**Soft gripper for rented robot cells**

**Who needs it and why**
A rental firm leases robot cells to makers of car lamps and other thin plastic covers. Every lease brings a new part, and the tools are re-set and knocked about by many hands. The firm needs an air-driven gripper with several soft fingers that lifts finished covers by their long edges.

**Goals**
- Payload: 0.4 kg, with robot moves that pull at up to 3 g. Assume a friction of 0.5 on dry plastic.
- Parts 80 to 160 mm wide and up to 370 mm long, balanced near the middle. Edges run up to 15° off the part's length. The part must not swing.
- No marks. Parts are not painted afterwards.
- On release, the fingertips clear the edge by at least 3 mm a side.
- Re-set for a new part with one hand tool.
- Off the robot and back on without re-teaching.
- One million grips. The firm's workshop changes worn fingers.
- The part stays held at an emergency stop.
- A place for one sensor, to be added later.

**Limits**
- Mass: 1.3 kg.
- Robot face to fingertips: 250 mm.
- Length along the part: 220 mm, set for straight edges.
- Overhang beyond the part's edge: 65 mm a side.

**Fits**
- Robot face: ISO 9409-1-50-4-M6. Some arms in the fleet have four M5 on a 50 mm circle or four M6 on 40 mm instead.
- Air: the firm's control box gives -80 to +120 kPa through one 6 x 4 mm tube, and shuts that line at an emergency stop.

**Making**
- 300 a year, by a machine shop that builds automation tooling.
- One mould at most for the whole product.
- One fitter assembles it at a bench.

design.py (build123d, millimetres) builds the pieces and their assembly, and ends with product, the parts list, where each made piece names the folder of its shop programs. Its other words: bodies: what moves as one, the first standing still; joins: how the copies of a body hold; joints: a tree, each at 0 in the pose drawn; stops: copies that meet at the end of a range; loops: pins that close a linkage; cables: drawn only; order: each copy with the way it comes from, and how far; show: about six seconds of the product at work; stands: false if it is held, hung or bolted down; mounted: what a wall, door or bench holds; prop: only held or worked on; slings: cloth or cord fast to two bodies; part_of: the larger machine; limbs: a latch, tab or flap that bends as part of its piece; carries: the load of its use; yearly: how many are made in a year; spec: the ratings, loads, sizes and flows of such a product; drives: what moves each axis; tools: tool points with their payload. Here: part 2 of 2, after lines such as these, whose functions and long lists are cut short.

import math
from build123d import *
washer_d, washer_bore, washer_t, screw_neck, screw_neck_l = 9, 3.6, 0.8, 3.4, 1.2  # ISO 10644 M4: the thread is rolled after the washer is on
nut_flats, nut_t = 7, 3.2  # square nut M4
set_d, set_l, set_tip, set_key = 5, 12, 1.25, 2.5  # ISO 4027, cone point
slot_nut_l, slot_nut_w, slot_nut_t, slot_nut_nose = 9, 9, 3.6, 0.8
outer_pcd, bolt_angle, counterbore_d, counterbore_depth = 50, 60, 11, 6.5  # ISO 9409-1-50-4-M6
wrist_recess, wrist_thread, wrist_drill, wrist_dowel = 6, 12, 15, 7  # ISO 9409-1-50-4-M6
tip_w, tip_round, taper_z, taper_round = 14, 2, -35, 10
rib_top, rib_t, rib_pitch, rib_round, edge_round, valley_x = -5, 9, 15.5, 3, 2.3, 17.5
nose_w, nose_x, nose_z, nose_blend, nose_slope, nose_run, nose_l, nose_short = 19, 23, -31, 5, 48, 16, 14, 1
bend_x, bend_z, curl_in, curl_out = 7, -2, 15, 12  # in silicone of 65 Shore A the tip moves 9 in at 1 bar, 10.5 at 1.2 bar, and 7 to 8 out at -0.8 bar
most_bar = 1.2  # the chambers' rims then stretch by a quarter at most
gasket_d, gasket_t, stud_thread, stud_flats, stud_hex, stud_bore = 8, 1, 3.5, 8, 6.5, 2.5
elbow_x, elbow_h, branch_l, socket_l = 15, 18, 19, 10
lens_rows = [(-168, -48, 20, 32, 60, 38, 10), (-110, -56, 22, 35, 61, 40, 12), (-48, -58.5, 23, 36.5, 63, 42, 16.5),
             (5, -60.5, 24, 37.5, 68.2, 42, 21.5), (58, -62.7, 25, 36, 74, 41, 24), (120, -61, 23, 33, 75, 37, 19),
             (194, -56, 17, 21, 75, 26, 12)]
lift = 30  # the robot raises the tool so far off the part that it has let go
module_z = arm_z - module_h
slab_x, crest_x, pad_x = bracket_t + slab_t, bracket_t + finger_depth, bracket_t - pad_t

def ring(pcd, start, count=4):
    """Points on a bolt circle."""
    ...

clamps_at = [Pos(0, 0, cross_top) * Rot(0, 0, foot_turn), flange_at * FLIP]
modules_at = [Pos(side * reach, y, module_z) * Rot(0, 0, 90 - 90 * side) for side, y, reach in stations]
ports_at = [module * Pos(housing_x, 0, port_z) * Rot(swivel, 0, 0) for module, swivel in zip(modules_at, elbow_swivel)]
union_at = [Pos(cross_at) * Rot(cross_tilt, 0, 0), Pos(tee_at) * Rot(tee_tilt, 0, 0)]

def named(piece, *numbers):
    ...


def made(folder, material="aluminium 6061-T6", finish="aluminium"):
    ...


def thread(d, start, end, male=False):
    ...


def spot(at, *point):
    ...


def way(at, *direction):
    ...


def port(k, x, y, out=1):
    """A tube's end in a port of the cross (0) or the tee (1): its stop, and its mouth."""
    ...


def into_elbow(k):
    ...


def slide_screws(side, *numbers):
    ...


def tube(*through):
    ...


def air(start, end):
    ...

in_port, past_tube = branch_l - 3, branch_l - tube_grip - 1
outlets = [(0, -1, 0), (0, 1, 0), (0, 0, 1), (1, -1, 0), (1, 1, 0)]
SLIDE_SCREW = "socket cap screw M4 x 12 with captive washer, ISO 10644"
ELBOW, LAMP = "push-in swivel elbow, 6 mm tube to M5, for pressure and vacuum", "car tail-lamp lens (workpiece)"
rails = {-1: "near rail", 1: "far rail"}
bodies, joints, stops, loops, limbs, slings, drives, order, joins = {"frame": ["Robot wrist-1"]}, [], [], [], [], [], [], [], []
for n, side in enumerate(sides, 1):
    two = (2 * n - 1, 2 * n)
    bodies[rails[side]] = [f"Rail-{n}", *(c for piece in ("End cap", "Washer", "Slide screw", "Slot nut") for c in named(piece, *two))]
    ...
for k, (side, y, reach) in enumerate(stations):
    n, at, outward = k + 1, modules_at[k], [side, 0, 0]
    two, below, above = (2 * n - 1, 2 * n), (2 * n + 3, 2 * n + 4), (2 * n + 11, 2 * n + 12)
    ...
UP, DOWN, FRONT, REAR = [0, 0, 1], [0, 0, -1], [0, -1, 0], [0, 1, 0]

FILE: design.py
for n in (1, 2):
    inner, outer = ((6, 7), (5, 8)) if n == 2 else ((5, 8), (6, 7))
    order.append({"group": f"rail {n}", "steps": [
        {"put": [f"Rail-{n}"]},
        {"put": named("Slot nut", 2 * n - 1, inner[0] + 4 * (n - 1)), "from": FRONT, "travel": 80},
        {"put": named("Slot nut", 2 * n, inner[1] + 4 * (n - 1)), "from": REAR, "travel": 110},
        {"put": named("Slot nut", outer[0] + 4 * (n - 1)), "from": FRONT, "travel": 40},
        {"put": named("Slot nut", outer[1] + 4 * (n - 1)), "from": REAR, "travel": 60},
        {"put": [f"End cap-{2 * n - 1}"], "from": FRONT, "travel": 12},
        {"put": [f"End cap-{2 * n}"], "from": REAR, "travel": 12}]})


def stem_screws(n):
    """The set screw finds the stem's dimple first, and the jaws are then drawn shut."""
    return [{"put": [f"{screw}-{n}"], "from": way(clamps_at[n - 1], 1, 0, 0), "travel": 25} for screw in ("Set screw", "Pinch screw")]


for n, base in enumerate((DOWN, UP), 1):
    order.append({"group": f"clamp {n}", "steps": [{"put": [f"Stem clamp-{n}"]}, {"put": [f"Clamp pin-{n}"], "from": base, "travel": 10}]})

order += [
    {"group": "head", "steps": [
        {"put": ["Flange-1"]},
        {"put": ["@clamp 2"], "from": DOWN, "travel": 10},
        {"put": named("Clamp screw", 5, 6, 7, 8), "from": DOWN, "travel": 30},
        {"put": ["Centring ring-1"], "from": UP, "travel": 10}]},
    {"group": "gripper", "steps": [
        {"put": ["Cross plate-1"]},
        {"put": ["@clamp 1"], "from": UP, "travel": 10},
        {"put": named("Clamp screw", 1, 2, 3, 4), "from": UP, "travel": 30},
        *(step for n in (1, 2) for step in ({"put": [f"@rail {n}"], "from": DOWN, "travel": 10}, slide_screws(UP, 2 * n - 1, 2 * n))),
        *(step for n in (1, 2, 3, 4) for step in ({"put": [f"@module {n}"], "from": DOWN, "travel": 20}, slide_screws(DOWN, 2 * n + 3, 2 * n + 4))),
        {"put": ["Stem-1"], "from": UP, "travel": 25},
        *stem_screws(1)]},
    # The head is bolted to the robot by itself, and stays there: the gripper goes on and off by the upper clamp's two screws, always to the same place
    {"put": ["Robot wrist-1"]},
    {"put": ["Dowel-1"], "from": DOWN, "travel": 15},
    {"put": ["@head"], "from": DOWN, "travel": 15},
    {"put": named("Flange screw", 1, 2, 3, 4), "from": DOWN, "travel": 45},
    {"put": ["@gripper"], "from": DOWN, "travel": 25},
    *stem_screws(2),
    {"put": ["Cross union-1", "Tee union-1"], "from": [1, 0, 0], "travel": 40},
    {"put": ["Lamp lens-1", "Lamp bezel-1", "Lamp end-1"], "from": DOWN, "travel": 30},
]

bodies["workpiece"] = ["Lamp lens-1", "Lamp bezel-1", "Lamp end-1"]
joints.append({"name": "workpiece", "type": "slide", "on": "frame", "moves": "workpiece", "at": [0, 0, lens_rows[3][3]], "axis": DOWN, "range": [0, lift],
               "loose": True, "holds_by": ["Finger-1", "Lamp lens-1"]})


def fingers(angle):
    return {f"finger {n}": angle for n in (1, 2, 3, 4)}


def setting(spacing, spread, reach, swivel):
    return {**{f"{rail} spacing": spacing for rail in rails.values()},
            **{f"arm {n} slide": spread * (-1) ** n for n in (1, 2, 3, 4)}, **{f"module {n} reach": reach for n in (1, 2, 3, 4)},
            **{f"arm {n} seat.{motion}": to for n in (1, 2, 3, 4) for motion, to in (("slide", 0), ("turn", swivel))}}


product = {
    "name": "Four-finger pneumatic soft gripper",
    "yearly": 300,
    "pieces": {
        "Flange": made("flange"),
        "Centring ring": made("centring_ring"),
        "Stem clamp": made("stem_clamp"),
        "Stem": made("stem", "mild steel S235", "chrome"),
        "Cross plate": made("cross_plate"),
        "Rail": made("rail", "aluminium 6063-T6"),
        "Arm": made("arm"),
        "Finger bracket": made("finger_bracket", "aluminium 6063-T6"),
        "Sensor bracket": made("sensor_bracket", "aluminium 6063-T6"),
        "Finger housing": made("finger_housing", finish="polished aluminium"),
        "Air insert": made("air_insert"),
        "Finger": made("finger", "silicone", "black rubber"),
        "Finger ply": made("finger_ply", "fabric", "black fabric"),
        "Robot wrist": {"bought": "end of the customer's robot wrist, flange ISO 9409-1-50-4-M6 (not supplied)", "material": "aluminium", "finish": "aluminium",
                        "threads": [thread(6, [x, y, 0], [x, y, wrist_thread]) for x, y in ring(outer_pcd, bolt_angle)]},
        "Flange screw": {"bought": "ISO4762 M6x14", "finish": "stainless steel"},
        "Clamp screw": {"bought": "ISO4762 M4x10", "finish": "stainless steel"},
        "Pinch screw": {"bought": "ISO4762 M4x12", "finish": "stainless steel"},
        "Set screw": {"bought": "ISO4027 M5x12 set screw, cone point", "material": "steel", "finish": "blackened steel",
                      "threads": [thread(set_d, [0, 0, 0], [0, 0, -set_l], male=True)]},
        "Slide screw": {"bought": SLIDE_SCREW, "material": "stainless steel", "finish": "stainless steel", "threads": [thread(4, [0, 0, -screw_neck_l], [0, 0, -12], male=True)]},
        "Corner screw": {"bought": "ISO4762 M2x6", "finish": "stainless steel"},
        "Lip screw": {"bought": "ISO7380 M3x8", "finish": "stainless steel"},
        "Washer": {"bought": SLIDE_SCREW, "material": "stainless steel", "finish": "stainless steel"},
        "Channel nut": {"bought": "square nut M4, 7 x 7 x 3.2, with leaf spring", "material": "steel", "finish": "zinc steel", "grams": 1,
                        "threads": [thread(4, [0, 0, nut_t], [0, 0, 0])]},
        "Dowel": {"bought": "ISO2338 6x10"},
        "Clamp pin": {"bought": "ISO2338 3x8"},
        "Slot nut": {"bought": "T-slot nut M4 with leaf spring, for 20 mm profile, slot 5", "material": "steel", "finish": "zinc steel", "grams": 2,
                     "threads": [thread(4, [0, 0, slot_nut_nose], [0, 0, -slot_nut_t])]},
        "End cap": {"bought": "end cap for 20 x 20 profile", "material": "PA6", "finish": "black plastic", "grams": 1.5},
        "Elbow stud": {"bought": ELBOW, "material": "brass", "finish": "nickel", "grams": 3, "threads": [thread(5, [0, 0, 0], [-stud_thread, 0, 0], male=True)]},
        "Elbow gasket": {"bought": ELBOW, "material": "rubber NBR", "finish": "black rubber", "grams": 0.1},
        "Elbow body": {"bought": ELBOW, "material": "PBT", "finish": "white plastic", "grams": 3},
        "Cross union": {"bought": "push-in cross union for 6 mm tube", "material": "PBT", "finish": "white plastic", "grams": 11},
        "Tee union": {"bought": "push-in tee union for 6 mm tube", "material": "PBT", "finish": "white plastic", "grams": 8},
        "Lamp lens": {"bought": LAMP, "material": "acrylic", "finish": "#e0100c plastic", "grams": 70, "prop": True},
        "Lamp bezel": {"bought": LAMP, "material": "ABS", "finish": "black plastic", "grams": 15, "prop": True},
        "Lamp end": {"bought": LAMP, "material": "ABS", "finish": "light grey plastic", "grams": 20, "prop": True},
    },
    "bodies": bodies,
    "joins": [*joins, ["Dowel-1", "Robot wrist-1", "press"], ["Centring ring-1", "Flange-1", "press"],
              *(join for n in (1, 2) for join in (["Stem-1", f"Stem clamp-{n}", "clamp"], [f"Clamp pin-{n}", f"Stem clamp-{n}", "press"]))],
    "joints": joints,
    "stops": stops,
    "loops": loops,
    "limbs": limbs,
    "slings": slings,
    "drives": drives,
    # The payload pulls with 11.8 N at 3 g. With that load hanging on them and a friction of 0.5, four pads hold, at 1 bar and at 1.2 bar:
    # as set for the light lens, 11 N and 13 N; set 3 mm closer than the part, as for a full payload, 15 N and 17.5 N.
    "tools": [{"on": "Cross plate-1", "at": [0, 0, module_z + taper_z], "payload_kg": 0.4}],
    # Supply: air only. The control unit, a box of its own, gives -80 to +120 kPa through one 6 x 4 polyurethane tube, and must trap the air at a stop.
    # Feed -> cross -> fingers 1 and 3; cross -> link -> tee -> fingers 2 and 4. There is no wire, board or sensor on the tool.
    # The tubes are cut to suit the setting, and the unions hang on them; the unions are listed with the frame
    "cables": [
        tube(*port(0, 0, -1), ["frame", [17, -76, 217], [0, -0.78, 0.62]]),
        tube(*port(0, 0, 1), *port(1, 0, -1, -1)),
        tube(*port(0, -1, 0), ["frame", [-38, -23, 176], [-0.84, -0.24, -0.48]], ["frame", [-88, -40, 143], [-0.7, -0.22, -0.68]], *into_elbow(0)),
        tube(*port(1, -1, 0), ["frame", [-66, 51, 172], [-0.85, 0.15, -0.5]], *into_elbow(1)),
        tube(*port(0, 1, 0), ["frame", [82, -31, 158], [0.55, -0.24, -0.8]], *into_elbow(2)),
        tube(*port(1, 1, 0), ["frame", [92, 52, 162], [0.62, 0.15, -0.77]], *into_elbow(3)),
    ],
    "order": order,
    "show": [
        {"move": fingers(-curl_out), "seconds": 0.6},  # vacuum lets the lens go
        {"move": {"workpiece": lift}, "seconds": 0.7},
        {"move": fingers(curl_in), "seconds": 0.6},  # full pressure, with nothing to hold
        {"move": fingers(0), "seconds": 0.4},
        {"move": setting(-12, 12, -4, -15), "seconds": 1},  # set by hand for a narrower, longer, oval part, and back
        {"move": setting(0, 0, 0, 0), "seconds": 1},
        {"move": fingers(-curl_out), "seconds": 0.5},
        {"move": {"workpiece": 0}, "seconds": 0.7},
        {"move": fingers(0), "seconds": 0.6},  # pressure grips the lens
    ],
    "stands": False,
    "mounted": ["Robot wrist-1"],
    "part_of": "robot arm",
    "carries": [{"on": named("Finger", 1, 2, 3, 4), "newtons": 12}],  # the payload at 3 g
    "spec": {
        "grams": 1220,
        "mates": [["Flange-1", "PCD 50"]],
        "loads": [{"in": f"Finger-{n}", "bar": most_bar} for n in (1, 2, 3, 4)],
        "flows": [*(air(spot(union_at[k], 0, -past_tube, 0), spot(union_at[k], x * past_tube, y * past_tube, 0)) for k, x, y in outlets),
                  *(air(spot(elbow_at, elbow_x, 0, in_port), spot(at, (slab_x + valley_x) / 2, 0, nose_z + rib_round)) for elbow_at, at in zip(ports_at, modules_at))],
    },
}
